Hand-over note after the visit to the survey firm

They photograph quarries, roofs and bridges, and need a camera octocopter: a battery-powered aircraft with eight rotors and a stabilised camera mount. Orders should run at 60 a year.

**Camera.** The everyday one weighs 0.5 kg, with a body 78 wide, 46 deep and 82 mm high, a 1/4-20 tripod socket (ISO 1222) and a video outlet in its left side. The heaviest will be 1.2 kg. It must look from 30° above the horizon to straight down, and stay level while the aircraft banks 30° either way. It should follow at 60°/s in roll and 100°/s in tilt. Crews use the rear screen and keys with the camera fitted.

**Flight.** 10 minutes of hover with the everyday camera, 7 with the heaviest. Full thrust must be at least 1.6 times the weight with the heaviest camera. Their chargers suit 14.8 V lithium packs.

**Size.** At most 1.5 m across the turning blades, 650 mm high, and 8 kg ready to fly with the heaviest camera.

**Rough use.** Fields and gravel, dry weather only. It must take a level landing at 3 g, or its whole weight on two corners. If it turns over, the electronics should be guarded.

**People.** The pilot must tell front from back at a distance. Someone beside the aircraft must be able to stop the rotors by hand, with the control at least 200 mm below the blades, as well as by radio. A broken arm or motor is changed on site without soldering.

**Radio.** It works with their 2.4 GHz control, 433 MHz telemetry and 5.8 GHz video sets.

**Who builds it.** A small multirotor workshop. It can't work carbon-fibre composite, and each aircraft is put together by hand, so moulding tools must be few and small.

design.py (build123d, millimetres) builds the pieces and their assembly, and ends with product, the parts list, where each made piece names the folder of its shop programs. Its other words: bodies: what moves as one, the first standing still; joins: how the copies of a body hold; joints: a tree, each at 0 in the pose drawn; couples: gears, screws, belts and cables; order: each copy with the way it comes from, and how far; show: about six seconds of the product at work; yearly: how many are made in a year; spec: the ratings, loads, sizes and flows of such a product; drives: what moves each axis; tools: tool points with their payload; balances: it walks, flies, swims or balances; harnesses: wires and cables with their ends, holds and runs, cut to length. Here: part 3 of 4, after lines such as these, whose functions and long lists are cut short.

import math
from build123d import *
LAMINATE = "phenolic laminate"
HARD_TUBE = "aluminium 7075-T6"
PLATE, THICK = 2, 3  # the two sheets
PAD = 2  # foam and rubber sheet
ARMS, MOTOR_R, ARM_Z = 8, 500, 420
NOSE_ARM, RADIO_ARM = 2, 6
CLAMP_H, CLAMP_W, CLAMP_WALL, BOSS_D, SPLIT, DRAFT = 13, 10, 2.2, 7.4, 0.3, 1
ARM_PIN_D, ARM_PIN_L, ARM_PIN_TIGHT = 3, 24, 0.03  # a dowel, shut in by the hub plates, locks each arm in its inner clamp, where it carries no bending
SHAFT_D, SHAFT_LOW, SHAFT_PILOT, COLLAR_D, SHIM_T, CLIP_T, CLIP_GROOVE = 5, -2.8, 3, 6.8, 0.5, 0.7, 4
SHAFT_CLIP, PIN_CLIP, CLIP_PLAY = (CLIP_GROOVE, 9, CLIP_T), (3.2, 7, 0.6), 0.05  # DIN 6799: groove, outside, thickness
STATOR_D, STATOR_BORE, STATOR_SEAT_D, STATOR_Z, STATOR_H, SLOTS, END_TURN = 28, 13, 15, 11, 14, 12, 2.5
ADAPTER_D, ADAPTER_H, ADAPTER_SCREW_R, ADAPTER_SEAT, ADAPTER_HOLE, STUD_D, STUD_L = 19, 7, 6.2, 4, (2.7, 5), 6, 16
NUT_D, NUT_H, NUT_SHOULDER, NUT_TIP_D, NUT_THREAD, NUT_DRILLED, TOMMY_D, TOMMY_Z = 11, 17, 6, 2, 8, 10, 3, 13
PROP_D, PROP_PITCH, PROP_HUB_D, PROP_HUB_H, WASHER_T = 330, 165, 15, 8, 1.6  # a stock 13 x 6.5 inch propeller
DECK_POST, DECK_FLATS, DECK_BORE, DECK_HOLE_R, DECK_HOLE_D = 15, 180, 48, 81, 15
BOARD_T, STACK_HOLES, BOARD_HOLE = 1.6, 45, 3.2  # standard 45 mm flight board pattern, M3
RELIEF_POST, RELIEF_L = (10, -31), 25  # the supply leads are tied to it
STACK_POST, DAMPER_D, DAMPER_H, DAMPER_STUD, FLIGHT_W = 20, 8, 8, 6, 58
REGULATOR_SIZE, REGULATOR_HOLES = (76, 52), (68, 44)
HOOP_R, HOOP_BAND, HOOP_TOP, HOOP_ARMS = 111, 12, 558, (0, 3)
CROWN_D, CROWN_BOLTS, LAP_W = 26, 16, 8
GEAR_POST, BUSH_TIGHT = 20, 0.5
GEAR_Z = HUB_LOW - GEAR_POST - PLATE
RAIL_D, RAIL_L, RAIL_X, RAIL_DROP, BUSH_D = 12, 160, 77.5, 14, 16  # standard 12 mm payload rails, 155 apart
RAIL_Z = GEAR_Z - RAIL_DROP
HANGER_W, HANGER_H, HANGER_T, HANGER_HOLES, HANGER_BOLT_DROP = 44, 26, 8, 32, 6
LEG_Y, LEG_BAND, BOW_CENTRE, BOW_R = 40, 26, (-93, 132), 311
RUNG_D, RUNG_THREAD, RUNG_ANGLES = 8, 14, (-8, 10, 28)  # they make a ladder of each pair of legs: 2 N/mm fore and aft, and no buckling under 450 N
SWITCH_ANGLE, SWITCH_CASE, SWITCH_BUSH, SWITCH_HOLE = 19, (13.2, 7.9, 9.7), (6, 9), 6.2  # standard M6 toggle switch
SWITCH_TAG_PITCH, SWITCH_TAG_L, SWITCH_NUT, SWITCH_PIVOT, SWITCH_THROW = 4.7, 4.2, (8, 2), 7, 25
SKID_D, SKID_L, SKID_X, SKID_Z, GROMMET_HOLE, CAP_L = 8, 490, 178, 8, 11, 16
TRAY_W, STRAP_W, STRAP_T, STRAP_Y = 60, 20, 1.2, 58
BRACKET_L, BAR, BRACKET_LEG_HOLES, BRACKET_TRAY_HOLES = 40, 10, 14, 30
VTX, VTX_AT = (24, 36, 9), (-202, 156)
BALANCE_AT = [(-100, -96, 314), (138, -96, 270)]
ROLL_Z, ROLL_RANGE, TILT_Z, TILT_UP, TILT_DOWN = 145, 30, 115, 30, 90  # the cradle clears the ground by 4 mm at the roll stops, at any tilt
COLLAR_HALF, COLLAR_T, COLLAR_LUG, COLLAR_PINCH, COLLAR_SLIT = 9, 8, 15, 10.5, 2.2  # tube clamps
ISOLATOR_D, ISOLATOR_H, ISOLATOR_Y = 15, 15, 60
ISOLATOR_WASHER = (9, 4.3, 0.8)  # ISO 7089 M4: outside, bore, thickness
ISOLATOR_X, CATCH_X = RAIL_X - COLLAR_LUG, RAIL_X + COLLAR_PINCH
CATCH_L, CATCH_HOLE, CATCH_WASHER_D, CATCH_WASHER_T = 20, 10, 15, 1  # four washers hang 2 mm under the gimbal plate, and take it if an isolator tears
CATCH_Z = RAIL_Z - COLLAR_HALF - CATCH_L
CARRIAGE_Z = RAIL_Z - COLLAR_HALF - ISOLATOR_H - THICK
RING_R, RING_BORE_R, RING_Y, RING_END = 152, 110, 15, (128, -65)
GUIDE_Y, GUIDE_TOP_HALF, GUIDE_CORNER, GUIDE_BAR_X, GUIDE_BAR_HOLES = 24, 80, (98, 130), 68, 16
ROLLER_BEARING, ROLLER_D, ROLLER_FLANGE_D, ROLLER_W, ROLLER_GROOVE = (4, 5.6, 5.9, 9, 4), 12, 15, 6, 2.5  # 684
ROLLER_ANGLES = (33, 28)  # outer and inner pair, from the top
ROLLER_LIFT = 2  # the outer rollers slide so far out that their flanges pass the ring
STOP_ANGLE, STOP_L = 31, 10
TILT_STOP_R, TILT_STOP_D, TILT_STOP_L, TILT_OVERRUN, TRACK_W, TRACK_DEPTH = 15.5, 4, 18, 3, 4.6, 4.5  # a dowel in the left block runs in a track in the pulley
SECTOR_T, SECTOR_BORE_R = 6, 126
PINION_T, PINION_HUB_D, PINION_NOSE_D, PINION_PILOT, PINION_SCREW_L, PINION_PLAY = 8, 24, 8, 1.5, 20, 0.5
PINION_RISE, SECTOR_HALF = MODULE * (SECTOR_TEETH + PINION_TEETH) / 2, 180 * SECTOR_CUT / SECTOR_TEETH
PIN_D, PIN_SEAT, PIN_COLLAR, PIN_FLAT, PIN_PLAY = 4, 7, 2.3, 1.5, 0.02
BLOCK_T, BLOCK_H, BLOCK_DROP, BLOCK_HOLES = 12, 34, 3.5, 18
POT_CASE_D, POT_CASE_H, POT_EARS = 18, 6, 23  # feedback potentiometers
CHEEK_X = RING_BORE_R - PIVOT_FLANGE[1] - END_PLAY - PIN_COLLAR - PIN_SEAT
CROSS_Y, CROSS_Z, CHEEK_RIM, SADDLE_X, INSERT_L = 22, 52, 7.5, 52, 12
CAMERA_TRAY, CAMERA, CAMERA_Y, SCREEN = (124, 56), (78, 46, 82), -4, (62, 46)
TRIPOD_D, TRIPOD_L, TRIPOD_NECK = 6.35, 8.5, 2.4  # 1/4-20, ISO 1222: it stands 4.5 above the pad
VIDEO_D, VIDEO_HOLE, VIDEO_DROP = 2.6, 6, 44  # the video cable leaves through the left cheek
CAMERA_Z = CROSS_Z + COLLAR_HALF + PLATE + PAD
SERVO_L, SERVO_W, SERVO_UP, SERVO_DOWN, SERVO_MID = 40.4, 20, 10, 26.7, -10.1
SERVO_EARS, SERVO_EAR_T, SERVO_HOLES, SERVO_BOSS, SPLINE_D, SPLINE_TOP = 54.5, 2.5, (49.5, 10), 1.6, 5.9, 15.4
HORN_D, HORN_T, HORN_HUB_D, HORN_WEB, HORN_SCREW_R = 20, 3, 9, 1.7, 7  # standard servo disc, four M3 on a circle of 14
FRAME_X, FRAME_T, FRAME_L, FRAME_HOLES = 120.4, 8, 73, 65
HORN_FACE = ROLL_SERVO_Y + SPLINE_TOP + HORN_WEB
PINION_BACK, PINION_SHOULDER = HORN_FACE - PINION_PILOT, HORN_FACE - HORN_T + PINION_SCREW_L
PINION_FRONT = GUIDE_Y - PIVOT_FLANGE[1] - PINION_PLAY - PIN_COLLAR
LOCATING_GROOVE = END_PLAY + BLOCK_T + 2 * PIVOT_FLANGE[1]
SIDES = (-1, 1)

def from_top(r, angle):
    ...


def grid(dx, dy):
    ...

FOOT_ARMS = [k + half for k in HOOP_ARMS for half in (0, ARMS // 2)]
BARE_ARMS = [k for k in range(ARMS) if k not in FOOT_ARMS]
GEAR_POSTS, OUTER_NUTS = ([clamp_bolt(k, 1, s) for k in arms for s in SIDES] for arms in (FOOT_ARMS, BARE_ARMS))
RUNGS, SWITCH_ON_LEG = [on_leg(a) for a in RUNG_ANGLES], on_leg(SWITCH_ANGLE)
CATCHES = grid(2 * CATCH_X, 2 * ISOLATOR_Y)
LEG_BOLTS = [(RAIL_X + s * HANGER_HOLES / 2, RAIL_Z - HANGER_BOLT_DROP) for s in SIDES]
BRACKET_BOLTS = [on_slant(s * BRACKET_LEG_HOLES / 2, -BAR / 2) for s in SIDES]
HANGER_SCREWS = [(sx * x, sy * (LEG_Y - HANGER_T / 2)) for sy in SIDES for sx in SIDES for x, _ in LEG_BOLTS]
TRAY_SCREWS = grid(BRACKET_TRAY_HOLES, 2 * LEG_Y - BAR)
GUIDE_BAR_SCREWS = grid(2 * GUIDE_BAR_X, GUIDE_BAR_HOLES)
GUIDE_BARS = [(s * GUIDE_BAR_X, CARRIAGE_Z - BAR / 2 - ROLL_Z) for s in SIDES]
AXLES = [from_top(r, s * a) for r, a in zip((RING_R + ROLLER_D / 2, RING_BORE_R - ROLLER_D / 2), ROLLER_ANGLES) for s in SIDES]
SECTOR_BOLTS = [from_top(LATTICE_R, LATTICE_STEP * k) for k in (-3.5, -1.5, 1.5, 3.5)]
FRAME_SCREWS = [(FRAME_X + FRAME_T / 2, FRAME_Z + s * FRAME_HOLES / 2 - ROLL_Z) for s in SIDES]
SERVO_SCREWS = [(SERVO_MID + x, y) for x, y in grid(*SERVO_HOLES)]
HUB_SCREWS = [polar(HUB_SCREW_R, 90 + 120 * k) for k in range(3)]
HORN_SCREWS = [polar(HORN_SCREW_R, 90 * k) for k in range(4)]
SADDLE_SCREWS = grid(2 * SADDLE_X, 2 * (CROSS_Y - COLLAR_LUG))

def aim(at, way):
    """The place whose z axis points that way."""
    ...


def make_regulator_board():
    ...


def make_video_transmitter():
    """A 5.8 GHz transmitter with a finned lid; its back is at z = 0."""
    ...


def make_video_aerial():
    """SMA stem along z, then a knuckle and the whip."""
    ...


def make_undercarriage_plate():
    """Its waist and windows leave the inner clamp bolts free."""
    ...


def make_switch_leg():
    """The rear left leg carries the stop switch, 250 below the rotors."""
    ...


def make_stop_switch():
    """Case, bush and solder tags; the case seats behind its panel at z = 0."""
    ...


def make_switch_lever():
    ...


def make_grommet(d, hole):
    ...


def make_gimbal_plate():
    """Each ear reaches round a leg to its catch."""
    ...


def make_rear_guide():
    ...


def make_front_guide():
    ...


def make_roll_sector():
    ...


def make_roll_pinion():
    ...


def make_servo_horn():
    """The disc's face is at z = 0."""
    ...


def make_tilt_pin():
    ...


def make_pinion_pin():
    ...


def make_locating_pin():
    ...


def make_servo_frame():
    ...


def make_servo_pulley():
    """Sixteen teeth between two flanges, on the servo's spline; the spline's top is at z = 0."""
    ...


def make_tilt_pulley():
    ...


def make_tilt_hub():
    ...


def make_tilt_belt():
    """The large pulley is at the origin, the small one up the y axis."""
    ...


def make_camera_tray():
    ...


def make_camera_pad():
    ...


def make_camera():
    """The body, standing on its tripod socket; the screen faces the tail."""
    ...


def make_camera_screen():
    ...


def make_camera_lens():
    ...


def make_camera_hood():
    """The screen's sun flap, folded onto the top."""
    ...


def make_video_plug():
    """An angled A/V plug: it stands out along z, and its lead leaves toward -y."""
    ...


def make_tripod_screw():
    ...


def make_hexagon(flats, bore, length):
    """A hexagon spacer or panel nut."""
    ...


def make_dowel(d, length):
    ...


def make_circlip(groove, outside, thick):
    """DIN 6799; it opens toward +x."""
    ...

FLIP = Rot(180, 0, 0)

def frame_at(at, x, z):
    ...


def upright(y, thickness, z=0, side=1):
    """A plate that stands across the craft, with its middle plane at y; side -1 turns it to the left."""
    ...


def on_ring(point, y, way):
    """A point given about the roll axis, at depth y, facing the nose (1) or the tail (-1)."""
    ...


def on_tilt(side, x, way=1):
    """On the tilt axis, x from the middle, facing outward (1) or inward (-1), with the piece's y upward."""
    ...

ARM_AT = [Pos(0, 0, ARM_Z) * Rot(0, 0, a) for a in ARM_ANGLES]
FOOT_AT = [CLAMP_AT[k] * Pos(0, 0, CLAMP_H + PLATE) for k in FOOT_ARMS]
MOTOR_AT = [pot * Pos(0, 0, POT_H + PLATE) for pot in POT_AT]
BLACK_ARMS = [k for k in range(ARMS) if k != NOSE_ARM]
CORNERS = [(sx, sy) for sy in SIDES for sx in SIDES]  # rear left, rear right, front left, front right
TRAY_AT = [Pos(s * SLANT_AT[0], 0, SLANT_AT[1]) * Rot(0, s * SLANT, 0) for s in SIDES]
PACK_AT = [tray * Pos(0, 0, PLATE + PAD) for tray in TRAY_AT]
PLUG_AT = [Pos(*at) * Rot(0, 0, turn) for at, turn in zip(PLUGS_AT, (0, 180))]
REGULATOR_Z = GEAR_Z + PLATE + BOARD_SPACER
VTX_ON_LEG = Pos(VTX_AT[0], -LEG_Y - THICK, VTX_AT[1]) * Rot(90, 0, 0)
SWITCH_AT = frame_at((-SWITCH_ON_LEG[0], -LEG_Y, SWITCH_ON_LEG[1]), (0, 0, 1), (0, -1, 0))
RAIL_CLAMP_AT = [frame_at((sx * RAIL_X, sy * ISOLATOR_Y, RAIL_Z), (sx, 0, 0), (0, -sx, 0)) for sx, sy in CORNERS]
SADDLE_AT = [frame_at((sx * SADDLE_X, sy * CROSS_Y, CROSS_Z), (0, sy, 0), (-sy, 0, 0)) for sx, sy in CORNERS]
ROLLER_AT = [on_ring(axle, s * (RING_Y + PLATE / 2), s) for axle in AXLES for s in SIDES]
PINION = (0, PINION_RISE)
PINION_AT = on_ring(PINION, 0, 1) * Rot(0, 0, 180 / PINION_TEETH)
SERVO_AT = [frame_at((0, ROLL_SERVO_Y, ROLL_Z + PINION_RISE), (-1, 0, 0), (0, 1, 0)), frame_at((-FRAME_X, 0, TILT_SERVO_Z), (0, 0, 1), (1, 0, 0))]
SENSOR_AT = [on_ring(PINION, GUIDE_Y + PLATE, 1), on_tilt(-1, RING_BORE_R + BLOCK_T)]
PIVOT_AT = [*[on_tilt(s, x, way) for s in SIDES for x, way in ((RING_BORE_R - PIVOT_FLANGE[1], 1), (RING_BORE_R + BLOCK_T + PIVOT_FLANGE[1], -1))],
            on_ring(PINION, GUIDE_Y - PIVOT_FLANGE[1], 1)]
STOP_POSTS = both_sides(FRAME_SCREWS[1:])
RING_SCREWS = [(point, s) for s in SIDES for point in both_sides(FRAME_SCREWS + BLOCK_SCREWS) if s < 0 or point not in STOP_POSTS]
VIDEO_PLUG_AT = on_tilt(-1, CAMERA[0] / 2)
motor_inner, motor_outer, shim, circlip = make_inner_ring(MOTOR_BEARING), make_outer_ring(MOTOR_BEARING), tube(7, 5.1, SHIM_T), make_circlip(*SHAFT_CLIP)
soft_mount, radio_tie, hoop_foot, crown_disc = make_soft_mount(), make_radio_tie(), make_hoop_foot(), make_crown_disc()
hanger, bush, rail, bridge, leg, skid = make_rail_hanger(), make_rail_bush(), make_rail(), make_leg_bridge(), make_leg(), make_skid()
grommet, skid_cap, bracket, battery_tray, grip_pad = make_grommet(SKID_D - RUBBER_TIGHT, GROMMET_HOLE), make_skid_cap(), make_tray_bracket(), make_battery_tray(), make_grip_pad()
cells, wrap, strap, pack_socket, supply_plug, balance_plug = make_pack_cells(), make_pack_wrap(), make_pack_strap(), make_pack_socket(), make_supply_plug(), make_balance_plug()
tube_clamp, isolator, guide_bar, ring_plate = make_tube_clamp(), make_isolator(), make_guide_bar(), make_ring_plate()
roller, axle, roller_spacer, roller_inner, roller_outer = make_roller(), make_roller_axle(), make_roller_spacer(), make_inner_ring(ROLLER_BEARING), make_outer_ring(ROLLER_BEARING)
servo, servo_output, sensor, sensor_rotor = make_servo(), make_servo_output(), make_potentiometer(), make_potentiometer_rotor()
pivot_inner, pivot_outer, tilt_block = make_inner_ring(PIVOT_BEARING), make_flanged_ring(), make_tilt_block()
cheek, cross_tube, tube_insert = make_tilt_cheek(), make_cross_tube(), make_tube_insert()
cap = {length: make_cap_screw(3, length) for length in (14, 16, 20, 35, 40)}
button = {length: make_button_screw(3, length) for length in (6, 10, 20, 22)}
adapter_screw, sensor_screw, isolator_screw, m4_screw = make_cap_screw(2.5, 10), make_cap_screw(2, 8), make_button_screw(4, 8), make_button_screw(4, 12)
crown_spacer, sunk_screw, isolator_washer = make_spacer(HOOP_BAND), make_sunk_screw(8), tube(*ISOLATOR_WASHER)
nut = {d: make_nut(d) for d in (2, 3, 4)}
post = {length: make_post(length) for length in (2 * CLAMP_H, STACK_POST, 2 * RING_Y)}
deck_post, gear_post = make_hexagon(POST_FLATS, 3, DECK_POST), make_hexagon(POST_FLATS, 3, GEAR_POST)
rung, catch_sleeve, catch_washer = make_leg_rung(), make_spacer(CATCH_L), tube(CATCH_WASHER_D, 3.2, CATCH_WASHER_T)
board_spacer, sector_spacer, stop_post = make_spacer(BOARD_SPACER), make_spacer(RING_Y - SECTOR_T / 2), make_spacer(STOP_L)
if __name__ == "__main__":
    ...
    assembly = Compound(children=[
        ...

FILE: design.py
        *[Pos(0, 0, z) * crown_disc for z in (HOOP_TOP - HOOP_BAND - PLATE, HOOP_TOP)],  # Crown disc
        *[Pos(0, s * CROWN_BOLTS / 2, HOOP_TOP - HOOP_BAND) * crown_spacer for s in SIDES],  # Crown spacer
        *[Pos(0, s * CROWN_BOLTS / 2, HOOP_TOP + PLATE) * button[22] for s in SIDES],  # Crown bolt
        *[Pos(0, s * CROWN_BOLTS / 2, HOOP_TOP - HOOP_BAND - PLATE) * FLIP * nut[3] for s in SIDES],  # Crown nut

        *[Pos(x, y, GEAR_Z + PLATE) * gear_post for x, y in GEAR_POSTS],  # Undercarriage post
        *[Pos(x, y, GEAR_Z) * FLIP * button[10] for x, y in GEAR_POSTS],  # Undercarriage screw
        Pos(0, 0, GEAR_Z) * make_undercarriage_plate(),  # Undercarriage plate-1
        *[Pos(x, y, GEAR_Z + PLATE) * board_spacer for x, y in grid(*REGULATOR_HOLES)],  # Board spacer
        Pos(0, 0, REGULATOR_Z) * make_regulator_board(),  # Regulator board-1
        *[Pos(x, y, REGULATOR_Z + BOARD_T) * cap[14] for x, y in grid(*REGULATOR_HOLES)],  # Regulator bolt
        *[Pos(x, y, GEAR_Z) * FLIP * nut[3] for x, y in grid(*REGULATOR_HOLES)],  # Regulator nut
        *[Pos(sx * RAIL_X, 0, 0) * upright(sy * (LEG_Y - HANGER_T / 2), HANGER_T, RAIL_Z) * hanger for sx, sy in CORNERS],  # Rail hanger
        *[Pos(sx * RAIL_X, 0, 0) * upright(sy * (LEG_Y - HANGER_T / 2), HANGER_T, RAIL_Z) * bush for sx, sy in CORNERS],  # Rail bush
        *[Pos(x, y, GEAR_Z + PLATE) * button[10] for x, y in HANGER_SCREWS],  # Hanger screw
        *[Pos(s * RAIL_X, 0, 0) * upright(0, RAIL_L, RAIL_Z) * rail for s in SIDES],  # Rail
        *[upright(s * (LEG_Y - HANGER_T - THICK / 2), THICK, RAIL_Z) * bridge for s in SIDES],  # Leg bridge
        upright(-LEG_Y - THICK / 2, THICK, side=-1) * make_switch_leg(),  # Switch leg-1
        *[upright(sy * (LEG_Y + THICK / 2), THICK, side=sx) * leg for sx, sy in CORNERS[1:]],  # Leg
        *[aim((s * x, -LEG_Y, z), (0, 1, 0)) * rung for s in SIDES for x, z in RUNGS],  # Leg rung
        *[aim((sx * x, sy * (LEG_Y + THICK), z), (0, sy, 0)) * m4_screw for sx, sy in CORNERS for x, z in RUNGS],  # Rung screw
        SWITCH_AT * make_stop_switch(),  # Stop switch-1
        SWITCH_AT * make_switch_lever(),  # Switch lever-1
        SWITCH_AT * Pos(0, 0, THICK) * make_hexagon(SWITCH_NUT[0], SWITCH_BUSH[0], SWITCH_NUT[1]),  # Switch nut-1
        *[aim((sx * x, sy * (LEG_Y + THICK), z), (0, sy, 0)) * cap[20] for sx, sy in CORNERS for x, z in LEG_BOLTS],  # Leg bolt
        *[aim((sx * x, sy * (LEG_Y - HANGER_T - THICK), z), (0, -sy, 0)) * nut[3] for sx, sy in CORNERS for x, z in LEG_BOLTS],  # Leg nut
        *[Pos(sx * SKID_X, 0, 0) * upright(sy * (LEG_Y + THICK / 2), THICK, SKID_Z) * grommet for sx, sy in CORNERS],  # Skid grommet
        *[Pos(s * SKID_X, 0, 0) * upright(0, SKID_L, SKID_Z) * skid for s in SIDES],  # Skid
        *[aim((sx * SKID_X, sy * SKID_L / 2, SKID_Z), (0, sy, 0)) * skid_cap for sx, sy in CORNERS],  # Skid cap
        *[at * Pos(0, sy * (LEG_Y - BAR / 2), 0) * bracket for sy in SIDES for at in TRAY_AT],  # Tray bracket
        *[aim((sx * x, sy * (LEG_Y + THICK), z), (0, sy, 0)) * button[10] for sx, sy in CORNERS for x, z in BRACKET_BOLTS],  # Bracket screw
        *[at * battery_tray for at in TRAY_AT],  # Battery tray
        *[at * Pos(x, y, PLATE) * sunk_screw for at in TRAY_AT for x, y in TRAY_SCREWS],  # Tray screw
        *[at * Pos(0, 0, PLATE) * grip_pad for at in TRAY_AT],  # Grip pad
        *[at * cells for at in PACK_AT],  # Pack cells
        *[at * wrap for at in PACK_AT],  # Pack wrap
        *[at * Pos(0, s * STRAP_Y, 0) * strap for at in PACK_AT for s in SIDES],  # Pack strap
        *[at * pack_socket for at in PLUG_AT],  # Pack socket
        *[at * Rot(0, 0, 180) * supply_plug for at in PLUG_AT],  # Supply plug
        *[Pos(*at) * balance_plug for at in BALANCE_AT],  # Balance plug
        VTX_ON_LEG * make_video_transmitter(),  # Video transmitter-1
        VTX_ON_LEG * frame_at((0, -VTX[1] / 2, 5), (1, 0, 0), (0, -1, 0)) * make_video_aerial(),  # Video aerial-1

        *[at * tube_clamp for at in RAIL_CLAMP_AT + SADDLE_AT],  # Tube clamp
        *[at * aim((COLLAR_PINCH, -COLLAR_HALF, 0), (0, -1, 0)) * cap[16] for at in SADDLE_AT],  # Pinch screw
        *[Pos(x, y, CATCH_Z) * catch_sleeve for x, y in CATCHES],  # Catch sleeve
        *[Pos(x, y, CATCH_Z) * FLIP * catch_washer for x, y in CATCHES],  # Catch washer
        *[Pos(x, y, CATCH_Z - CATCH_WASHER_T) * FLIP * cap[40] for x, y in CATCHES],  # Catch screw
        *[Pos(sx * ISOLATOR_X, sy * ISOLATOR_Y, CARRIAGE_Z + THICK) * isolator for sx, sy in CORNERS],  # Isolator
        *[Pos(sx * ISOLATOR_X, sy * ISOLATOR_Y, CARRIAGE_Z) * FLIP * isolator_washer for sx, sy in CORNERS],  # Isolator washer
        *[Pos(sx * ISOLATOR_X, sy * ISOLATOR_Y, CARRIAGE_Z - ISOLATOR_WASHER[2]) * FLIP * isolator_screw for sx, sy in CORNERS],  # Isolator screw
        Pos(0, 0, CARRIAGE_Z) * make_gimbal_plate(),  # Gimbal plate-1
        *[Pos(x, 0, ROLL_Z + z) * guide_bar for x, z in GUIDE_BARS],  # Guide bar
        *[Pos(x, y, CARRIAGE_Z + THICK) * button[10] for x, y in GUIDE_BAR_SCREWS],  # Bar screw
        upright(-GUIDE_Y - PLATE / 2, PLATE, ROLL_Z) * make_rear_guide(),  # Rear guide-1
        upright(GUIDE_Y + PLATE / 2, PLATE, ROLL_Z) * make_front_guide(),  # Front guide-1
        *[on_ring(point, s * (GUIDE_Y + PLATE), s) * button[10] for s in SIDES for point in GUIDE_BARS],  # Guide screw
        *[on_ring(point, 0, 1) * axle for point in AXLES],  # Roller axle
        *[at * roller for at in ROLLER_AT],  # Roller
        *[at * Pos(0, 0, -ROLLER_BEARING[4] / 2) * roller_outer for at in ROLLER_AT],  # Roller bearing outer
        *[at * Pos(0, 0, -ROLLER_BEARING[4] / 2) * roller_inner for at in ROLLER_AT],  # Roller bearing inner
        *[at * Pos(0, 0, ROLLER_BEARING[4] / 2) * roller_spacer for at in ROLLER_AT],  # Roller spacer
        *[on_ring(point, s * (GUIDE_Y + PLATE), s) * nut[4] for s in SIDES for point in AXLES],  # Axle nut
        *[upright(s * (RING_Y + PLATE / 2), PLATE, ROLL_Z) * ring_plate for s in SIDES],  # Ring plate
        upright(0, SECTOR_T, ROLL_Z) * make_roll_sector(),  # Roll sector-1
        *[on_ring(point, s * SECTOR_T / 2, s) * sector_spacer for s in SIDES for point in SECTOR_BOLTS],  # Sector spacer
        *[on_ring(point, -RING_Y - PLATE, -1) * cap[40] for point in SECTOR_BOLTS],  # Sector bolt
        *[on_ring(point, RING_Y + PLATE, 1) * nut[3] for point in SECTOR_BOLTS],  # Sector nut
        *[on_ring(point, -RING_Y, 1) * post[2 * RING_Y] for point in FRAME_SCREWS],  # Ring post
        *[on_ring(point, s * (RING_Y + PLATE), s) * button[10] for point, s in RING_SCREWS],  # Ring screw
        *[on_ring(point, RING_Y + PLATE, 1) * stop_post for point in STOP_POSTS],  # Stop post
        *[on_ring(point, RING_Y + PLATE + STOP_L, 1) * button[20] for point in STOP_POSTS],  # Stop screw
        PINION_AT * Pos(0, 0, HORN_FACE) * make_servo_horn(),  # Servo horn-1
        PINION_AT * Pos(0, 0, HORN_FACE) * button[6],  # Horn screw-1
        PINION_AT * make_roll_pinion(),  # Roll pinion-1
        *[PINION_AT * Pos(x, y, PINION_SHOULDER) * cap[PINION_SCREW_L] for x, y in HORN_SCREWS],  # Pinion screw
        on_ring(PINION, PINION_FRONT, 1) * make_pinion_pin(),  # Pinion pin-1
        *[at * servo for at in SERVO_AT],  # Servo
        *[at * servo_output for at in SERVO_AT],  # Servo output
        *[SERVO_AT[0] * Pos(x, y, 0) * FLIP * button[10] for x, y in SERVO_SCREWS],  # Servo screw
        *[SERVO_AT[1] * Pos(x, y, SERVO_EAR_T) * button[10] for x, y in SERVO_SCREWS],  # Servo screw
        *[SERVO_AT[0] * Pos(x, y, SERVO_EAR_T + PLATE) * Rot(0, 0, 30) * nut[3] for x, y in SERVO_SCREWS],  # Servo nut
        *[at * sensor for at in SENSOR_AT],  # Potentiometer
        *[at * sensor_rotor for at in SENSOR_AT],  # Potentiometer rotor
        *[at * Pos(s * POT_EARS / 2, 0, PLATE) * sensor_screw for at in SENSOR_AT for s in SIDES],  # Potentiometer screw
        *[SENSOR_AT[0] * Pos(s * POT_EARS / 2, 0, -PLATE) * FLIP * nut[2] for s in SIDES],  # Potentiometer nut
        *[at * pivot_outer for at in PIVOT_AT],  # Pivot bearing outer
        *[at * pivot_inner for at in PIVOT_AT],  # Pivot bearing inner
        *[on_tilt(s, RING_BORE_R) * tilt_block for s in SIDES],  # Tilt block
        SERVO_AT[1] * Pos(SERVO_MID, 0, -FRAME_T) * make_servo_frame(),  # Servo frame-1
        SERVO_AT[1] * Pos(0, 0, SPLINE_TOP) * make_servo_pulley(),  # Servo pulley-1
        SERVO_AT[1] * Pos(0, 0, SPLINE_TOP + 2) * button[6],  # Pulley screw-1
        on_tilt(-1, CHEEK_X + PIN_SEAT / 2) * make_tilt_belt(),  # Tilt belt-1
        on_tilt(-1, CHEEK_X) * make_tilt_pulley(),  # Tilt pulley-1
        on_tilt(1, CHEEK_X) * make_tilt_hub(),  # Tilt hub-1
        on_tilt(-1, CHEEK_X + PIN_SEAT) * make_tilt_pin(),  # Tilt pin-1
        on_tilt(1, CHEEK_X + PIN_SEAT) * make_locating_pin(),  # Locating pin-1
        on_tilt(1, CHEEK_X + PIN_SEAT + PIN_COLLAR + LOCATING_GROOVE) * make_circlip(*PIN_CLIP),  # Pin clip-1
        on_tilt(-1, RING_BORE_R + BLOCK_T - TILT_STOP_L) * Pos(0, -TILT_STOP_R, 0) * make_dowel(TILT_STOP_D, TILT_STOP_L),  # Tilt stop-1
        *[on_tilt(s, CHEEK_X - THICK) * cheek for s in SIDES],  # Tilt cheek
        on_tilt(-1, CHEEK_X - THICK) * Pos(0, -VIDEO_DROP, 0) * make_grommet(VIDEO_D, VIDEO_HOLE),  # Cable grommet-1
        *[on_tilt(s, CHEEK_X - THICK, -1) * Pos(x, y, 0) * button[10] for s in SIDES for x, y in HUB_SCREWS],  # Hub screw
        *[aim((THICK - CHEEK_X, s * CROSS_Y, CROSS_Z), (1, 0, 0)) * cross_tube for s in SIDES],  # Cross tube
        *[aim((sx * (CHEEK_X - THICK), sy * CROSS_Y, CROSS_Z), (-sx, 0, 0)) * tube_insert for sx, sy in CORNERS],  # Tube insert
        *[aim((sx * CHEEK_X, sy * CROSS_Y, CROSS_Z), (sx, 0, 0)) * button[10] for sx, sy in CORNERS],  # Cheek screw
        Pos(0, 0, CROSS_Z + COLLAR_HALF) * make_camera_tray(),  # Camera tray-1
        *[Pos(x, y, CAMERA_Z - PAD) * m4_screw for x, y in SADDLE_SCREWS],  # Saddle screw
        Pos(0, 0, CAMERA_Z - PAD) * make_camera_pad(),  # Camera pad-1
        Pos(0, 0, CAMERA_Z) * make_camera(),  # Camera-1
        upright(CAMERA_Y - CAMERA[1] / 2 + 0.5, 1, CAMERA_Z + CAMERA[2] - 8 - SCREEN[1] / 2) * make_camera_screen(),  # Camera screen-1
        aim((0, CAMERA_Y + CAMERA[1] / 2, CAMERA_Z + CAMERA[2] / 2), (0, 1, 0)) * make_camera_lens(),  # Camera lens-1
        Pos(0, CAMERA_Y, CAMERA_Z + CAMERA[2]) * make_camera_hood(),  # Camera hood-1

        VIDEO_PLUG_AT * make_video_plug(),  # Video plug-1
        Pos(0, 0, CROSS_Z + COLLAR_HALF) * FLIP * make_tripod_screw(),  # Tripod screw-1
        Pos(0, 0, CROSS_Z + COLLAR_HALF + TRIPOD_NECK) * circlip,  # Tripod clip-1
    ])


# ======== The product
def made(folder, material, finish, **more):
    return {"folder": folder, "material": material, "finish": finish, **more}


def laminate(folder):
    return made(folder, LAMINATE, "#17181b plastic")


def bought(name, material, finish, grams, **more):
    return {"bought": name, "material": material, "finish": finish, "grams": grams, **more}


def standard(size, *names):
    return {name: {"bought": size, "finish": "blackened steel"} for name in names}


def thread(male, d, pitch, z0, z1, at=(0, 0)):
    return {"male": male, "d": d, "pitch": pitch, "from": [*at, z0], "to": [*at, z1]}


def threaded_post(length):
    return bought(f"aluminium round spacer M3 x {length}, threaded, outside 6", "aluminium", BLACK_ANODISED, 0.057 * length, threads=[thread(False, 3, 0.5, 0, length)])


def hexagon_post(length):
    return bought(f"hexagon standoff M3 x {length}, female-female, 5.5 across flats, aluminium", "aluminium", BLACK_ANODISED, 0.055 * length, threads=[thread(False, 3, 0.5, 0, length)])


def plain_spacer(length):
    return bought(f"aluminium round spacer M3 x {length:g}, plain, outside 6", "aluminium", BLACK_ANODISED, 0.055 * length)


def copies(name, *numbers):
    return [f"{name}-{n}" for n in numbers]


def batch(name, size, index=0):
    """The index-th run of so many copies."""
    return copies(name, *range(size * index + 1, size * (index + 1) + 1))


def unit(n, *names):
    return [f"{name}-{n}" for name in names]


def put(what, way=None, travel=30):
    step = {"put": [what] if isinstance(what, str) else what}
    return {**step, "from": list(way), "travel": travel} if way else step


def steer(what, *moves):
    """A step of several straight moves, given from the piece's place outward."""
    return {**put(what), "path": [list(move) for move in moves]}


def spot(place, *point):
    return [round(v, 3) for v in (place * Pos(*point)).position]


def heading(place, *way):
    return [round(v, 5) for v in (place * Pos(*way)).position - place.position]


ALUMINIUM, STAINLESS, ACETAL = "aluminium 6061-T6", "stainless steel 303", "acetal (POM)"
GOLD, BLACK_ANODISED, BLACK, ORANGE = "brass", "black anodised", "black plastic", "#e2552b plastic"  # the gold is dyed anodising
WAYS = ("CW", "CCW")
STATOR_UNIT = "wound brushless motor stator 2814, 12 slots, 760 rpm/V, 14.8 V 350 W"
PACK_UNIT = "lithium polymer battery pack 4S 14.8 V 6000 mAh 30C, with balance lead"
SERVO_UNIT = "hobby servo standard 55 g, metal gears, 1 N m, 6 V, multi-turn for an outside potentiometer"
SENSOR_UNIT = "hollow-shaft potentiometer 5 k, 340 degrees, 4 mm D bore"
CAMERA_UNIT = "compact survey camera with its own cell, video out, 1/4-20 socket"
SWITCH_UNIT = "miniature toggle switch, M6 bush, on-off, 30 V 3 A"
PIVOT_UNIT = "flanged ball bearing MF84ZZ 4 x 8 x 3"

PIECES = {
    **{name: laminate(name.lower().replace(" ", "_")) for name in (
        "Hub plate", "Motor plate", "Deck", "Satellite shield", "Lower hoop", "Upper hoop", "Crown disc", "Undercarriage plate", "Rail", "Leg bridge", "Leg", "Switch leg",
        "Battery tray", "Gimbal plate", "Rear guide", "Front guide", "Ring plate", "Tilt cheek", "Cross tube", "Camera tray")},
    "Root clamp": made("root_clamp", "PA6-GF30", BLACK),
    "Arm": made("arm", HARD_TUBE, BLACK_ANODISED),
    "Skid": made("skid", HARD_TUBE, BLACK_ANODISED),
    "Motor pot": made("motor_pot", "PA6-GF30", BLACK),
    "Nose pot": made("motor_pot", "PA6-GF30", ORANGE),
    "Arm sleeve": made("arm_sleeve", "foam", BLACK),
    "Nose sleeve": made("arm_sleeve", "foam", ORANGE),
    "Motor base": made("motor_base", ALUMINIUM, GOLD),
    "Bell": made("bell", ALUMINIUM, GOLD),
    "Retaining ring": made("retaining_ring", ALUMINIUM, GOLD),
    "Rotor ring": made("rotor_ring", "mild steel S235", "blackened steel"),
    "Motor shaft": made("motor_shaft", "stainless steel 420", "stainless steel"),
    # The clockwise rotors have left-hand threads, so that each propeller's drag tightens its nut; the list has no word for the hand
    **{f"Prop adapter {way}": made(f"prop_adapter_{way.lower()}", "aluminium 7075-T6", "aluminium", threads=[thread(True, STUD_D, 1, ADAPTER_H + PROP_HUB_H, ADAPTER_H + STUD_L)]) for way in WAYS},
    **{f"Prop nut {way}": made(f"prop_nut_{way.lower()}", ALUMINIUM, "dark grey anodised", threads=[thread(False, STUD_D, 1, 0, NUT_THREAD)]) for way in WAYS},
    "Speed controller": made("speed_controller", "FR4", "#8c1c22 plastic"),
    "Distribution board": made("distribution_board", "FR4", BLACK),
    "Flight board": made("flight_board", "FR4", "#8c1c22 plastic"),
    "Regulator board": made("regulator_board", "FR4", "#8c1c22 plastic"),
    "Controller pad": made("controller_pad", "foam", "black rubber"),
    "Grip pad": made("grip_pad", "foam", "black rubber"),
    "Camera pad": made("camera_pad", "rubber EPDM", "black rubber"),
    "Rail bush": made("rail_bush", "rubber EPDM", "black rubber"),
    "Lead bush": made("lead_bush", "silicone", "black rubber"),
    "Hoop foot": made("hoop_foot", "PA12", BLACK),
    **{name: made(name.lower().replace(" ", "_"), ALUMINIUM, BLACK_ANODISED) for name in ("Rail hanger", "Tray bracket", "Tube clamp", "Guide bar", "Tilt block", "Servo frame")},
    **{name: made(name.lower().replace(" ", "_"), ACETAL, BLACK) for name in ("Roller", "Roll sector", "Roll pinion", "Tilt pulley", "Tilt hub")},
    "Roller axle": made("roller_axle", STAINLESS, "stainless steel"),
    "Roller spacer": made("roller_spacer", ALUMINIUM, "aluminium"),
    "Tube insert": made("tube_insert", ALUMINIUM, "aluminium"),
    "Tilt pin": made("tilt_pin", STAINLESS, "stainless steel"),
    "Locating pin": made("locating_pin", STAINLESS, "stainless steel"),
    "Pinion pin": made("pinion_pin", STAINLESS, "stainless steel"),

    "Stator": bought(STATOR_UNIT, "electrical steel", "dark grey paint", 28.5),
    "Winding": bought(STATOR_UNIT, "copper", "copper", 20),
    "Magnet set": bought("rotor magnet set, 14 N45SH arcs 14 x 5 x 1.2 in a cage", "neodymium", "nickel", 10),
    "Shaft washer": bought("shim ring 5 x 7 x 0.5", "steel", "steel", 0.1),
    "Propeller CCW": bought("propeller 13 x 6.5, anticlockwise, bore 6", "carbon-filled nylon", "#25272c plastic", 19),
    "Propeller CW": bought("propeller 13 x 6.5, clockwise, bore 6", "carbon-filled nylon", "#25272c plastic", 19),
    "Arm plug": bought("rubber tube plug for round tube 20 x 0.6", "rubber", "black rubber", 1.6),
    "Arm grommet": bought("rubber end grommet for round tube 20 x 0.6", "rubber", "black rubber", 0.5),
    "Phase socket": bought("bullet connector 3.5 mm, socket, gold-plated, 35 A", "brass", "brass", 0.5),
    "Sleeve tie": bought("cable tie 2.5 x 160, nylon, 80 N, orange", "pa66", ORANGE, 0.4, flexible=True),
    "Controller tie": bought("cable tie 2.5 x 140, nylon, 80 N", "pa66", BLACK, 0.3, flexible=True),
    "Radio tie": bought("cable tie 2.5 x 160, nylon, 80 N", "pa66", BLACK, 0.4, flexible=True),
    "Board spacer": bought("nylon spacer M3 x 5, outside 6", "pa66", BLACK, 0.1),
    "Soft mount": bought("rubber buffer mount 8 x 8 M3, two studs 6 mm", "rubber and steel", "#8c1c22 plastic", 1.5,
                         threads=[thread(True, 3, 0.5, 0, -DAMPER_STUD), thread(True, 3, 0.5, DAMPER_H, DAMPER_H + DAMPER_STUD)]),
    "Isolator": bought("anti-vibration bobbin 15 x 15, 40 Shore A, 24 N/mm, M4 stud 10 mm and M4 tapped hole", "rubber and steel", "black rubber", 8,
                       threads=[thread(False, 4, 0.7, 0, 5), thread(True, 4, 0.7, ISOLATOR_H, ISOLATOR_H + 10)]),
    "Satellite module": bought("GPS receiver with compass, 5 V 0.3 W, self-adhesive", "ABS", BLACK, 26),
    "Receiver": bought("2.4 GHz radio receiver, PPM and switch outputs, two aerials, 5 V 0.3 W, self-adhesive", "ABS", BLACK, 10),
    "Telemetry radio": bought("433 MHz telemetry radio with hinged SMA aerial, 5 V 0.5 W", "ABS", BLACK, 24),
    "Video transmitter": bought("5.8 GHz video transmitter with hinged SMA aerial, 12 V 3 W", "aluminium", "aluminium", 16),
    "Video aerial": bought("5.8 GHz video transmitter with hinged SMA aerial, 12 V 3 W", "ABS", BLACK, 9),
    "Skid grommet": bought("rubber grommet for an 11 mm hole, 11 x 8, 3 mm panel", "rubber", "black rubber", 0.6),
    "Cable grommet": bought("rubber cable grommet for a 6 mm hole, gripping 2.6 mm, 3 mm panel", "rubber", "black rubber", 0.3),
    "Skid cap": bought("rubber end cap for 8 mm tube", "rubber", "black rubber", 2),
    "Pack cells": bought(PACK_UNIT, "lithium polymer cells", "#c4c6cc plastic", 625),
    "Pack wrap": bought(PACK_UNIT, "PVC", "#1b2a78 plastic", 17),
    "Pack strap": bought("hook-and-loop battery strap 20 x 300", "nylon webbing", "black fabric", 5, flexible=True),
    "Pack socket": bought("EC5 battery connector, socket half, 120 A", "pa66", "#2447b8 plastic", 6),
    "Supply plug": bought("EC5 battery connector, plug half, 120 A", "pa66", "#2447b8 plastic", 6),
    "Balance plug": bought("JST XH 5 plug", "pa66", "white plastic", 0.6),
    "Servo": bought(SERVO_UNIT, "pa6, glass-filled", "#303336 plastic", 53.8),
    "Servo output": bought(SERVO_UNIT, "brass", "brass", 1.2, threads=[thread(False, 3, 0.5, SPLINE_TOP, SPLINE_TOP - 6)]),
    "Servo horn": bought("aluminium servo disc 20, 25-tooth spline, four M3", "aluminium", "aluminium", 2.3, threads=[thread(False, 3, 0.5, 0, -HORN_T, at) for at in HORN_SCREWS]),
    "Potentiometer": bought(SENSOR_UNIT, "PBT", BLACK, 3),
    "Potentiometer rotor": bought(SENSOR_UNIT, "acetal", "white plastic", 0.2),
    "Servo pulley": bought("timing pulley HTD 3M, 16 teeth, 6 mm belt, 25-tooth servo spline", "aluminium", "aluminium", 3.5),
    "Tilt belt": bought("timing belt round-tooth 3 mm, 6 wide, endless, 225 long, 75 teeth", "rubber", "black rubber", 3, flexible=True),
    "Pivot bearing outer": bought(PIVOT_UNIT, "bearing steel", "steel", 0.5),
    "Pivot bearing inner": bought(PIVOT_UNIT, "bearing steel", "steel", 0.2),
    "Camera": bought(CAMERA_UNIT, "magnesium and plastics", "#9aa3b0 paint", 410, threads=[thread(False, TRIPOD_D, 1.27, 0, 7)]),
    "Camera screen": bought(CAMERA_UNIT, "glass", "#1c2540 plastic", 7),
    "Camera lens": bought(CAMERA_UNIT, "glass and plastics", BLACK, 73),
    "Camera hood": bought(CAMERA_UNIT, "ABS", BLACK, 10),
    "Video plug": bought("angled A/V plug, mini USB shell", "PVC", BLACK, 3),
    "Tripod screw": bought("captive tripod thumb screw 1/4-20 x 8.5, grooved for an E-clip", "aluminium", "aluminium", 12,
                           threads=[thread(True, TRIPOD_D, 1.27, -TRIPOD_NECK - CLIP_T - CLIP_PLAY, -TRIPOD_L)]),
    "Stop switch": bought(SWITCH_UNIT, "brass and thermoset", BLACK, 3.1, threads=[thread(True, SWITCH_BUSH[0], 0.75, 0.5, SWITCH_BUSH[1])]),
    "Switch lever": bought(SWITCH_UNIT, "brass", "blackened steel", 0.9),
    "Switch nut": bought("panel nut M6 x 0.75, 8 across flats", "brass", "blackened steel", 0.4, threads=[thread(False, SWITCH_BUSH[0], 0.75, 0, SWITCH_NUT[1])]),
    "Leg rung": bought(f"aluminium round spacer M4 x {2 * LEG_Y}, threaded at both ends, outside 8", "aluminium", BLACK_ANODISED, 8.8,
                       threads=[thread(False, 4, 0.7, 0, RUNG_THREAD), thread(False, 4, 0.7, 2 * LEG_Y, 2 * LEG_Y - RUNG_THREAD)]),
    "Catch washer": bought("penny washer M3, 15 x 1", "steel", "blackened steel", 1.3),
    "Catch sleeve": plain_spacer(CATCH_L),
    "Deck post": hexagon_post(DECK_POST),
    "Stack post": threaded_post(STACK_POST),
    "Relief post": threaded_post(RELIEF_L),
    "Undercarriage post": hexagon_post(GEAR_POST),
    "Tie post": threaded_post(2 * CLAMP_H),
    "Ring post": threaded_post(2 * RING_Y),
    "Sector spacer": plain_spacer(RING_Y - SECTOR_T / 2),
    "Crown spacer": plain_spacer(HOOP_BAND),
    "Stop post": plain_spacer(STOP_L),
    "Motor bearing outer": {"bought": "BEARING 685"},
    "Motor bearing inner": {"bought": "BEARING 685"},
    "Roller bearing outer": {"bought": "BEARING 684"},
    "Roller bearing inner": {"bought": "BEARING 684"},
    "Circlip": {"bought": "DIN6799 4"},
    "Tripod clip": {"bought": "DIN6799 4"},
    "Pin clip": {"bought": "DIN6799 3.2"},
    "Arm pin": {"bought": f"ISO2338 {ARM_PIN_D}x{ARM_PIN_L}"},
    "Tilt stop": {"bought": f"ISO2338 {TILT_STOP_D}x{TILT_STOP_L}"},
    "Prop washer": {"bought": "ISO7089 M6"},
    # Screws into metal, and the plain M2 nuts, take medium threadlocker; the M3 and M4 nuts lock themselves
    **standard("ISO4762 M2x8", "Potentiometer screw"),
    **standard("ISO4762 M2.5x10", "Adapter screw"),
    **standard("ISO4762 M3x14", "Hoop bolt", "Regulator bolt"),
    **standard("ISO4762 M3x16", "Pinch screw"),
    **standard("ISO4762 M3x20", "Leg bolt", "Pinion screw"),
    **standard("ISO4762 M3x35", "Clamp bolt"),
    **standard("ISO4762 M3x40", "Foot bolt", "Pot bolt", "Sector bolt", "Catch screw"),
    **standard("ISO7380 M3x6", "Motor screw", "Pulley screw", "Horn screw"),
    **standard("ISO7380 M3x10", "Relief screw", "Tie post screw", "Deck screw", "Shield screw", "Hanger screw", "Bar screw", "Guide screw", "Ring screw",
               "Undercarriage screw", "Bracket screw", "Servo screw", "Hub screw", "Cheek screw"),
    **standard("ISO7380 M3x20", "Stack screw", "Stop screw"),
    **standard("ISO7380 M3x22", "Crown bolt"),
    **standard("ISO7380 M4x8", "Isolator screw"),
    **standard("ISO7089 M4", "Isolator washer"),
    **standard("ISO7380 M4x12", "Saddle screw", "Rung screw"),
    **standard("ISO10642 M3x8", "Tray screw"),
    **standard("ISO4032 M2", "Potentiometer nut"),
    **standard("ISO10511 M3", "Clamp nut", "Pot nut", "Hoop nut", "Crown nut", "Regulator nut", "Leg nut", "Sector nut", "Servo nut"),
    **standard("ISO10511 M4", "Axle nut"),
}

ABOVE, BELOW, LEFT, RIGHT, FRONT, REAR = (0, 0, 1), (0, 0, -1), (-1, 0, 0), (1, 0, 0), (0, 1, 0), (0, -1, 0)
ROTORS, ROLLERS = range(1, ARMS + 1), range(1, len(ROLLER_AT) + 1)


def handed(name, n):
    return f"{name} {WAYS[n % 2]}-{(n + 1) // 2}"


def sleeve_of(n):
    return "Nose sleeve-1" if n - 1 == NOSE_ARM else f"Arm sleeve-{BLACK_ARMS.index(n - 1) + 1}"


def pots_of(n):
    return batch("Nose pot", 2) if n - 1 == NOSE_ARM else batch("Motor pot", 2, BLACK_ARMS.index(n - 1))


BODIES = {
    "airframe": ["Hub plate-1"],
    **{f"rotor {n}": [*[f"{name}-{n}" for name in ("Motor shaft", "Shaft washer", "Circlip", "Rotor ring", "Magnet set", "Retaining ring", "Bell", "Prop washer")],
                      *[handed(name, n) for name in ("Prop adapter", "Propeller", "Prop nut")], *batch("Adapter screw", 3, n - 1), *batch("Motor bearing inner", 2, n - 1)] for n in ROTORS},
    "ring": [*batch("Ring plate", 2), "Roll sector-1", *batch("Sector spacer", 8), *batch("Sector bolt", 4), *batch("Sector nut", 4), *batch("Ring post", 2), *batch("Ring screw", 14),
             *batch("Stop post", 2), *batch("Stop screw", 2), *batch("Tilt block", 2), *batch("Pivot bearing outer", 4), "Servo frame-1", "Servo-2", *batch("Servo screw", 4, 1),
             "Potentiometer-2", *batch("Potentiometer screw", 2, 1), "Tilt belt-1", "Tilt stop-1"],
    "pinion": ["Roll pinion-1", "Pinion pin-1", *batch("Pinion screw", 4), "Servo horn-1", "Horn screw-1", "Servo output-1", "Potentiometer rotor-1", "Pivot bearing inner-5"],
    **{f"roller {n}": [f"Roller-{n}", f"Roller bearing outer-{n}"] for n in ROLLERS},
    "cradle": ["Tilt pulley-1", "Tilt hub-1", "Tilt pin-1", "Locating pin-1", "Pin clip-1", *batch("Tilt cheek", 2), *batch("Hub screw", 6), *batch("Cross tube", 2), *batch("Tube insert", 4),
               *batch("Cheek screw", 4), *batch("Tube clamp", 4, 1), *batch("Pinch screw", 4), "Camera tray-1", *batch("Saddle screw", 4), "Camera pad-1", "Camera-1", "Tripod clip-1",
               "Camera screen-1", "Camera lens-1", "Camera hood-1", "Video plug-1", "Cable grommet-1", "Tripod screw-1", "Potentiometer rotor-2", *batch("Pivot bearing inner", 4)],
    "servo pulley": ["Servo pulley-1", "Servo output-2", "Pulley screw-1"],
    "switch lever": ["Switch lever-1"],
}

JOINS = [
    *[join for n in ROTORS for join in (
        [f"Stator-{n}", f"Motor base-{n}", "glue"], [f"Motor shaft-{n}", f"Bell-{n}", "press"], [f"Rotor ring-{n}", f"Bell-{n}", "glue"],
        [f"Magnet set-{n}", f"Rotor ring-{n}", "glue"], [f"Retaining ring-{n}", f"Rotor ring-{n}", "glue"],
        *[[ring, f"Motor base-{n}", "press"] for ring in batch("Motor bearing outer", 2, n - 1)],
        [f"Motor bearing inner-{2 * n}", f"Motor shaft-{n}", "press"],  # the upper one, on its k5 seat
        [f"Lead bush-{n}", f"Motor base-{n}", "glue"], [sleeve_of(n), f"Arm-{n}", "glue"], [f"Arm plug-{n}", f"Arm-{n}", "press"], [f"Arm grommet-{n}", f"Arm-{n}", "press"],
        *[[f"Arm pin-{n}", half, "press"] for half in batch("Root clamp", 2, n - 1)],
        *[[bullet, f"Speed controller-{n}", "solder"] for bullet in batch("Phase socket", 3, n - 1)],
        [f"Controller pad-{n}", "Deck-1", "glue"], [f"Controller pad-{n}", f"Speed controller-{n}", "glue"], [f"Controller tie-{n}", f"Speed controller-{n}", "tie"])],
    ["Satellite module-1", "Satellite shield-1", "glue"], ["Receiver-1", "Hub plate-1", "glue"], ["Video transmitter-1", "Switch leg-1", "glue"],  # double-sided foam tape
    *[[tie, other, "tie"] for tie in batch("Radio tie", 2) for other in ("Telemetry radio-1", f"Arm-{RADIO_ARM + 1}")], ["Sleeve tie-1", "Nose sleeve-1", "tie"],
    *[join for n in (1, 2, 3, 4) for join in (
        [f"Rail bush-{n}", f"Rail-{2 - n % 2}", "press"], [f"Tube clamp-{n}", f"Rail-{2 - n % 2}", "clamp"],
        [f"Skid grommet-{n}", f"Skid-{2 - n % 2}", "press"], [f"Skid cap-{n}", f"Skid-{2 - n % 2}", "press"],
        [f"Tube clamp-{n + 4}", f"Cross tube-{(n + 1) // 2}", "clamp"], [f"Tube insert-{n}", f"Cross tube-{(n + 1) // 2}", "glue"],
        [f"Pivot bearing outer-{n}", f"Tilt block-{(n + 1) // 2}", "press"])],
    *[join for n in (1, 2) for join in (
        [f"Grip pad-{n}", f"Battery tray-{n}", "glue"],
        [f"Supply plug-{n}", f"Pack socket-{n}", "press"],  # held by their sprung contacts and parted by hand
        *[[strap, other, "tie"] for strap in batch("Pack strap", 2, n - 1) for other in (f"Pack wrap-{n}", f"Battery tray-{n}")])],  # closed by hook and loop
    *[[f"Roller bearing outer-{n}", f"Roller-{n}", "press"] for n in ROLLERS],
    ["Pinion pin-1", "Roll pinion-1", "press"], ["Tilt pin-1", "Tilt pulley-1", "press"], ["Locating pin-1", "Tilt hub-1", "press"], ["Tilt stop-1", "Tilt block-1", "press"],
    ["Pivot bearing outer-5", "Front guide-1", "glue"], ["Camera pad-1", "Camera tray-1", "glue"],
    ["Video plug-1", "Camera-1", "press"],  # held by the socket's springs
]

JOINTS = [
    *[{"name": f"rotor {n}", "type": "hinge", "on": "airframe", "moves": f"rotor {n}", "at": spot(MOTOR_AT[n - 1], 0, 0, STATOR_Z), "axis": ABOVE} for n in ROTORS],
    {"name": "roll", "type": "hinge", "on": "airframe", "moves": "ring", "at": [0, 0, ROLL_Z], "axis": FRONT, "range": [-ROLL_RANGE, ROLL_RANGE]},
    {"name": "roll servo", "type": "hinge", "on": "airframe", "moves": "pinion", "at": [0, 0, ROLL_Z + PINION_RISE], "axis": FRONT},
    *[{"name": f"roller {n}", "type": "hinge", "on": "airframe", "moves": f"roller {n}", "at": spot(ROLLER_AT[n - 1], 0, 0, 0), "axis": FRONT} for n in ROLLERS],
    {"name": "tilt", "type": "hinge", "on": "ring", "moves": "cradle", "at": [0, 0, TILT_Z], "axis": RIGHT, "range": [-TILT_DOWN, TILT_UP]},
    {"name": "tilt servo", "type": "hinge", "on": "ring", "moves": "servo pulley", "at": spot(SERVO_AT[1], 0, 0, SERVO_UP), "axis": RIGHT},
    {"name": "stop", "type": "hinge", "on": "airframe", "moves": "switch lever", "at": spot(SWITCH_AT, 0, 0, SWITCH_PIVOT), "axis": RIGHT, "range": [0, SWITCH_THROW],
     "holds_by": ["Stop switch-1", "Switch lever-1"]},  # up runs, down stops
]


def arm_steps(n):
    """A bell, balanced with its adapter; the motor on its plate; and the arm with that motor and its inner clamp."""
    outward, inward = heading(ARM_AT[n - 1], 1, 0, 0), heading(ARM_AT[n - 1], -1, 0, 0)
    low_pot, top_pot = pots_of(n)
    bearing = lambda k: [f"Motor bearing outer-{k}", f"Motor bearing inner-{k}"]
    return [
        {"group": f"bell {n}", "steps": [put(f"Bell-{n}"), *[put(f"{name}-{n}", BELOW, 45) for name in ("Motor shaft", "Rotor ring", "Magnet set", "Retaining ring")],
                                         put(handed("Prop adapter", n), ABOVE), put(batch("Adapter screw", 3, n - 1), ABOVE)]},
        # The shaft is pressed home while the lower seat is empty: a tube anvil comes up through it and backs the upper inner ring.
        # The lower bearing then slides over the journal and is pressed in by its outer ring, with the base held by its rim
        {"group": f"motor {n}", "steps": [put(f"Motor base-{n}"), put(bearing(2 * n), ABOVE), put(f"Lead bush-{n}", BELOW), put([f"Stator-{n}", f"Winding-{n}"], ABOVE),
                                          put(f"@bell {n}", ABOVE, 40), put(bearing(2 * n - 1), BELOW), put(f"Shaft washer-{n}", BELOW), put(f"Circlip-{n}", inward),
                                          put(f"Motor plate-{2 * n}", BELOW), put(batch("Motor screw", 4, n - 1), BELOW)]},
        {"group": f"arm {n}", "steps": [put(f"Arm-{n}"), put(sleeve_of(n), outward, 210), put(f"Arm plug-{n}", outward), put(f"Arm grommet-{n}", inward),
                                        put(top_pot, ABOVE), put(low_pot, BELOW), put(f"@motor {n}", ABOVE), put(f"Motor plate-{2 * n - 1}", BELOW),
                                        put(batch("Pot bolt", 2, n - 1), ABOVE, 105), put(batch("Pot nut", 2, n - 1), BELOW),
                                        put(f"Arm pin-{n}", ABOVE), put(f"Root clamp-{2 * n - 1}", BELOW), put(f"Root clamp-{2 * n}", ABOVE)]},
    ]


def hub_steps(n):
    """An arm slides in between the joined plates, which keep it from tipping, and is bolted before the next one comes."""
    k, slide = n - 1, heading(ARM_AT[n - 1], 30, 0, 0)
    top_half, low_half = batch("Root clamp", 2, ARMS + k)
    steps = [put(f"@arm {n}", heading(ARM_AT[k], 1, 0, 0), 85), put(batch("Clamp bolt", 2, k), BELOW, 50), put(unit(n, "Clamp nut", "Deck post"), ABOVE),
             steer(low_half, slide, (0, 0, -20)), steer(top_half, slide, (0, 0, 20))]
    if k in FOOT_ARMS:
        foot = FOOT_ARMS.index(k)
        return [*steps, put(f"Hoop foot-{foot + 1}", ABOVE), put(batch("Foot bolt", 2, foot), ABOVE, 50), put(batch("Undercarriage post", 2, foot), BELOW)]
    bare = BARE_ARMS.index(k)
    return [*steps, put(batch("Clamp bolt", 2, ARMS + bare), ABOVE, 50), put(batch("Clamp nut", 2, ARMS // 2 + bare), BELOW)]


def pivot_bearing(n):
    return [f"Pivot bearing outer-{n}", f"Pivot bearing inner-{n}"]


UNDERCARRIAGE_STEPS = [
    *[{"group": f"legs {k + 1}", "steps": [
        put(f"Leg bridge-{k + 1}"), put(batch("Rail hanger", 2, k), out), put(batch("Rail bush", 2, k), out), put(legs, out), put(batch("Leg bolt", 4, k), out),
        put(batch("Leg nut", 4, k), back), put(batch("Tray bracket", 2, k), back), put(batch("Bracket screw", 4, k), out), put(batch("Skid grommet", 2, k), out)]}
      for k, (legs, out, back) in enumerate(((["Switch leg-1", "Leg-1"], REAR, FRONT), (["Leg-2", "Leg-3"], FRONT, REAR)))],
    {"group": "undercarriage", "steps": [
        put("Undercarriage plate-1"), put(batch("Board spacer", 4, 1), ABOVE), put("Regulator board-1", ABOVE), put(batch("Regulator bolt", 4), ABOVE), put(batch("Regulator nut", 4), BELOW),
        put("@legs 1", BELOW), put("@legs 2", BELOW), put(batch("Hanger screw", 8), ABOVE), put(batch("Rail", 2), REAR, 180), put(batch("Skid", 2), REAR, 340),
        put(batch("Skid cap", 2), REAR), put(batch("Skid cap", 2, 1), FRONT),
        put(batch("Leg rung", 3), LEFT), put(batch("Leg rung", 3, 1), RIGHT), put(batch("Rung screw", 6), REAR), put(batch("Rung screw", 6, 1), FRONT),
        steer(unit(1, "Stop switch", "Switch lever"), (0, 10, 0), (0, 0, -1.3), (0, 20, 0)), steer("Switch nut-1", (0, -7, 0), (0, 0, 1.3), (0, -20, 0)),
        *[put(what, heading(TRAY_AT[k], 0, 0, 1), 60) for k in (0, 1) for what in (f"Battery tray-{k + 1}", batch("Tray screw", 4, k), f"Grip pad-{k + 1}")],
        put(batch("Tube clamp", 2), REAR), put(batch("Tube clamp", 2, 1), FRONT), put(batch("Isolator", 4), BELOW),
        put(unit(1, "Video transmitter", "Video aerial"), REAR)]},
]

GIMBAL_STEPS = [
    *[{"group": f"cheek {n}", "steps": [put(hub), put(pin, out), put(f"Tilt cheek-{n}", back), put(batch("Hub screw", 3, n - 1), back)]}
      for n, hub, pin, out, back in ((1, "Tilt pulley-1", "Tilt pin-1", LEFT, RIGHT), (2, "Tilt hub-1", "Locating pin-1", RIGHT, LEFT))],
    *[{"group": f"cross tube {n}", "steps": [put(f"Cross tube-{n}"), put(f"Tube insert-{2 * n - 1}", LEFT), put(f"Tube insert-{2 * n}", RIGHT), put(f"Tube clamp-{2 * n + 3}", LEFT, 60),
                                             put(f"Tube clamp-{2 * n + 4}", RIGHT, 60), put(batch("Pinch screw", 2, n - 1), ABOVE)]} for n in (1, 2)],
    *[{"group": f"block {n}", "steps": [put(f"Tilt block-{n}"), put(pivot_bearing(2 * n - 1), back), put(pivot_bearing(2 * n), out), *stop]}
      for n, out, back, stop in ((1, LEFT, RIGHT, [put("Tilt stop-1", LEFT)]), (2, RIGHT, LEFT, []))],
    {"group": "tilt drive", "steps": [put("Servo frame-1"), put(unit(2, "Servo", "Servo output"), RIGHT, 40), put(batch("Servo screw", 4, 1), RIGHT), put("Servo pulley-1", RIGHT), put("Pulley screw-1", RIGHT)]},
    *[{"group": f"roller {n}", "steps": [put(f"Roller-{n}"), put(unit(n, "Roller bearing outer", "Roller bearing inner"), REAR if n % 2 else FRONT)]} for n in ROLLERS],
    *[{"group": f"axle {n}", "steps": [put(f"Roller axle-{n}"), put(f"@roller {2 * n - 1}", REAR), put(f"@roller {2 * n}", FRONT),
                                       put(f"Roller spacer-{2 * n - 1}", REAR), put(f"Roller spacer-{2 * n}", FRONT)]} for n in (1, 2, 3, 4)],
    {"group": "roll pinion", "steps": [put("Roll pinion-1"), put("Pinion pin-1", FRONT)]},
    {"group": "front guide", "steps": [put("Front guide-1"), put(pivot_bearing(5), REAR)]},
    {"group": "horseshoe", "steps": [
        put("Camera tray-1"), put("Tripod screw-1", BELOW), put("Tripod clip-1", LEFT, 15),
        put("@cross tube 1", BELOW), put("@cross tube 2", BELOW), put(batch("Saddle screw", 4), ABOVE), put("Camera pad-1", ABOVE),
        put("@cheek 1", LEFT), put([*copies("Cheek screw", 1, 3), "Cable grommet-1"], LEFT), put("@cheek 2", RIGHT), put(copies("Cheek screw", 2, 4), RIGHT),
        put("@block 2", RIGHT), put("Pin clip-1", REAR), put("Ring plate-1", REAR), put("@tilt drive", FRONT, 60),
        {"put": ["Tilt belt-1"], "in_place": "wound"},  # endless: looped over both pulleys while the left pin is still free
        put("@block 1", LEFT, 45), put(unit(2, "Potentiometer", "Potentiometer rotor"), LEFT), put(batch("Potentiometer screw", 2, 1), LEFT),
        put(batch("Ring post", 2), FRONT, 60), put(batch("Ring screw", 8), REAR),
        put(batch("Sector bolt", 4), REAR, 65), put(batch("Sector spacer", 4), FRONT, 60), put("Roll sector-1", FRONT, 60), put(batch("Sector spacer", 4, 1), FRONT, 60),
        put("Ring plate-2", FRONT), put(batch("Sector nut", 4), FRONT), put(copies("Ring screw", *range(9, 15)), FRONT), put(batch("Stop post", 2), FRONT), put(batch("Stop screw", 2), FRONT)]},
    # The rear guide lies flat. Each axle is nutted to it before the next comes: the inner two, then the horseshoe, then the outer two, which slide in against it
    {"group": "gimbal", "steps": [
        put("Rear guide-1"), put(unit(1, "Servo", "Servo output"), REAR), put(batch("Servo screw", 4), REAR, 40), put(batch("Servo nut", 4), FRONT),
        put("Servo horn-1", FRONT), put("Horn screw-1", FRONT), put(batch("Guide bar", 2), FRONT, 60), put(batch("Guide screw", 2), REAR),
        *[step for n in (3, 4) for step in (put(f"@axle {n}", FRONT), put(f"Axle nut-{n}", REAR))],
        steer("@horseshoe", (0, 0, ROLLER_LIFT), (0, 90, 0)),
        *[step for n, (x, z) in enumerate([from_top(ROLLER_LIFT, s * ROLLER_ANGLES[0]) for s in SIDES], 1)
          for step in (steer(f"@axle {n}", (x, 0, z), (0, 70, 0)), put(f"Axle nut-{n}", REAR))],
        steer("@roll pinion", (0, 4, 0), (0, 0, 70)), put(batch("Pinion screw", 4), FRONT, 50),
        put("@front guide", FRONT), put(batch("Axle nut", 4, 1), FRONT), put(batch("Guide screw", 2, 1), FRONT),
        put(unit(1, "Potentiometer", "Potentiometer rotor"), FRONT), put(batch("Potentiometer screw", 2), FRONT), put(batch("Potentiometer nut", 2), REAR, 8),
        put("Gimbal plate-1", ABOVE), put(batch("Bar screw", 4), ABOVE)]},
]

ORDER = [
    *[step for n in ROTORS for step in arm_steps(n)],
    *[{"group": f"controller {n}", "steps": [put(f"Speed controller-{n}"), put(batch("Phase socket", 3, n - 1), BELOW)]} for n in ROTORS],
    {"group": "distribution", "steps": [put("Distribution board-1"), put("Relief post-1", ABOVE), put("Relief screw-1", BELOW)]},
    {"group": "deck", "steps": [put("Deck-1"), put(batch("Controller pad", ARMS), ABOVE), *[put(f"@controller {n}", ABOVE) for n in ROTORS],
                                {"put": batch("Controller tie", ARMS), "in_place": "tied"},
                                put(batch("Stack screw", 4), BELOW), put(batch("Board spacer", 4), ABOVE), put("@distribution", ABOVE), put(batch("Stack post", 4), ABOVE)]},
    *UNDERCARRIAGE_STEPS,
    *GIMBAL_STEPS,
    put("Hub plate-1"), put(batch("Tie post", 3), ABOVE), put(batch("Tie post screw", 3), BELOW), put("Hub plate-2", ABOVE), put(batch("Tie post screw", 3, 1), ABOVE),
    *[step for n in ROTORS for step in hub_steps(n)],
    put("Receiver-1", LEFT, 40), put("@deck", ABOVE, 60), put(batch("Deck screw", ARMS), ABOVE),
    put("@undercarriage", BELOW, 40), put(batch("Undercarriage screw", len(GEAR_POSTS)), BELOW),
    put(batch("Soft mount", 4), ABOVE), put("Flight board-1", ABOVE), put(batch("Stack post", 4, 1), ABOVE),
    put("Satellite shield-1", ABOVE), put(batch("Shield screw", 4), ABOVE), put("Satellite module-1", ABOVE),
    put("Telemetry radio-1", BELOW), {"put": [*batch("Radio tie", 2), "Sleeve tie-1"], "in_place": "tied"},
    put("@gimbal", BELOW, 350), put(batch("Isolator washer", 4), BELOW, 12), put(batch("Isolator screw", 4), BELOW, 12),
    put(batch("Catch sleeve", 4), BELOW), put(batch("Catch washer", 4), BELOW), put(batch("Catch screw", 4), BELOW, 50),
    put("Lower hoop-1", ABOVE, 100), put("Upper hoop-1", ABOVE, 130),
    *[step for k, at in enumerate(FOOT_AT) for step in (put(f"Hoop bolt-{k + 1}", heading(at, 0, 1, 0), 20), put(f"Hoop nut-{k + 1}", heading(at, 0, -1, 0), 10))],
    put("Crown disc-2", ABOVE), put(batch("Crown bolt", 2), ABOVE), put(batch("Crown spacer", 2), BELOW, 21), put("Crown disc-1", BELOW, 10), put(batch("Crown nut", 2), BELOW, 8),
    steer(unit(1, "Camera", "Camera screen", "Camera lens", "Camera hood"), (0, 0, 6), (0, 120, 0)), put("Video plug-1", LEFT, 20),
    *[put(unit(k + 1, "Pack cells", "Pack wrap"), REAR, 180) for k in (0, 1)], {"put": batch("Pack strap", 4), "in_place": "tied"},
    put(batch("Balance plug", 2), REAR), put(batch("Supply plug", 2), REAR), put("Pack socket-1", LEFT, 15), put("Pack socket-2", RIGHT, 15),
    put([handed("Propeller", n) for n in ROTORS], ABOVE), put(batch("Prop washer", ARMS), ABOVE), put([handed("Prop nut", n) for n in ROTORS], ABOVE),
]
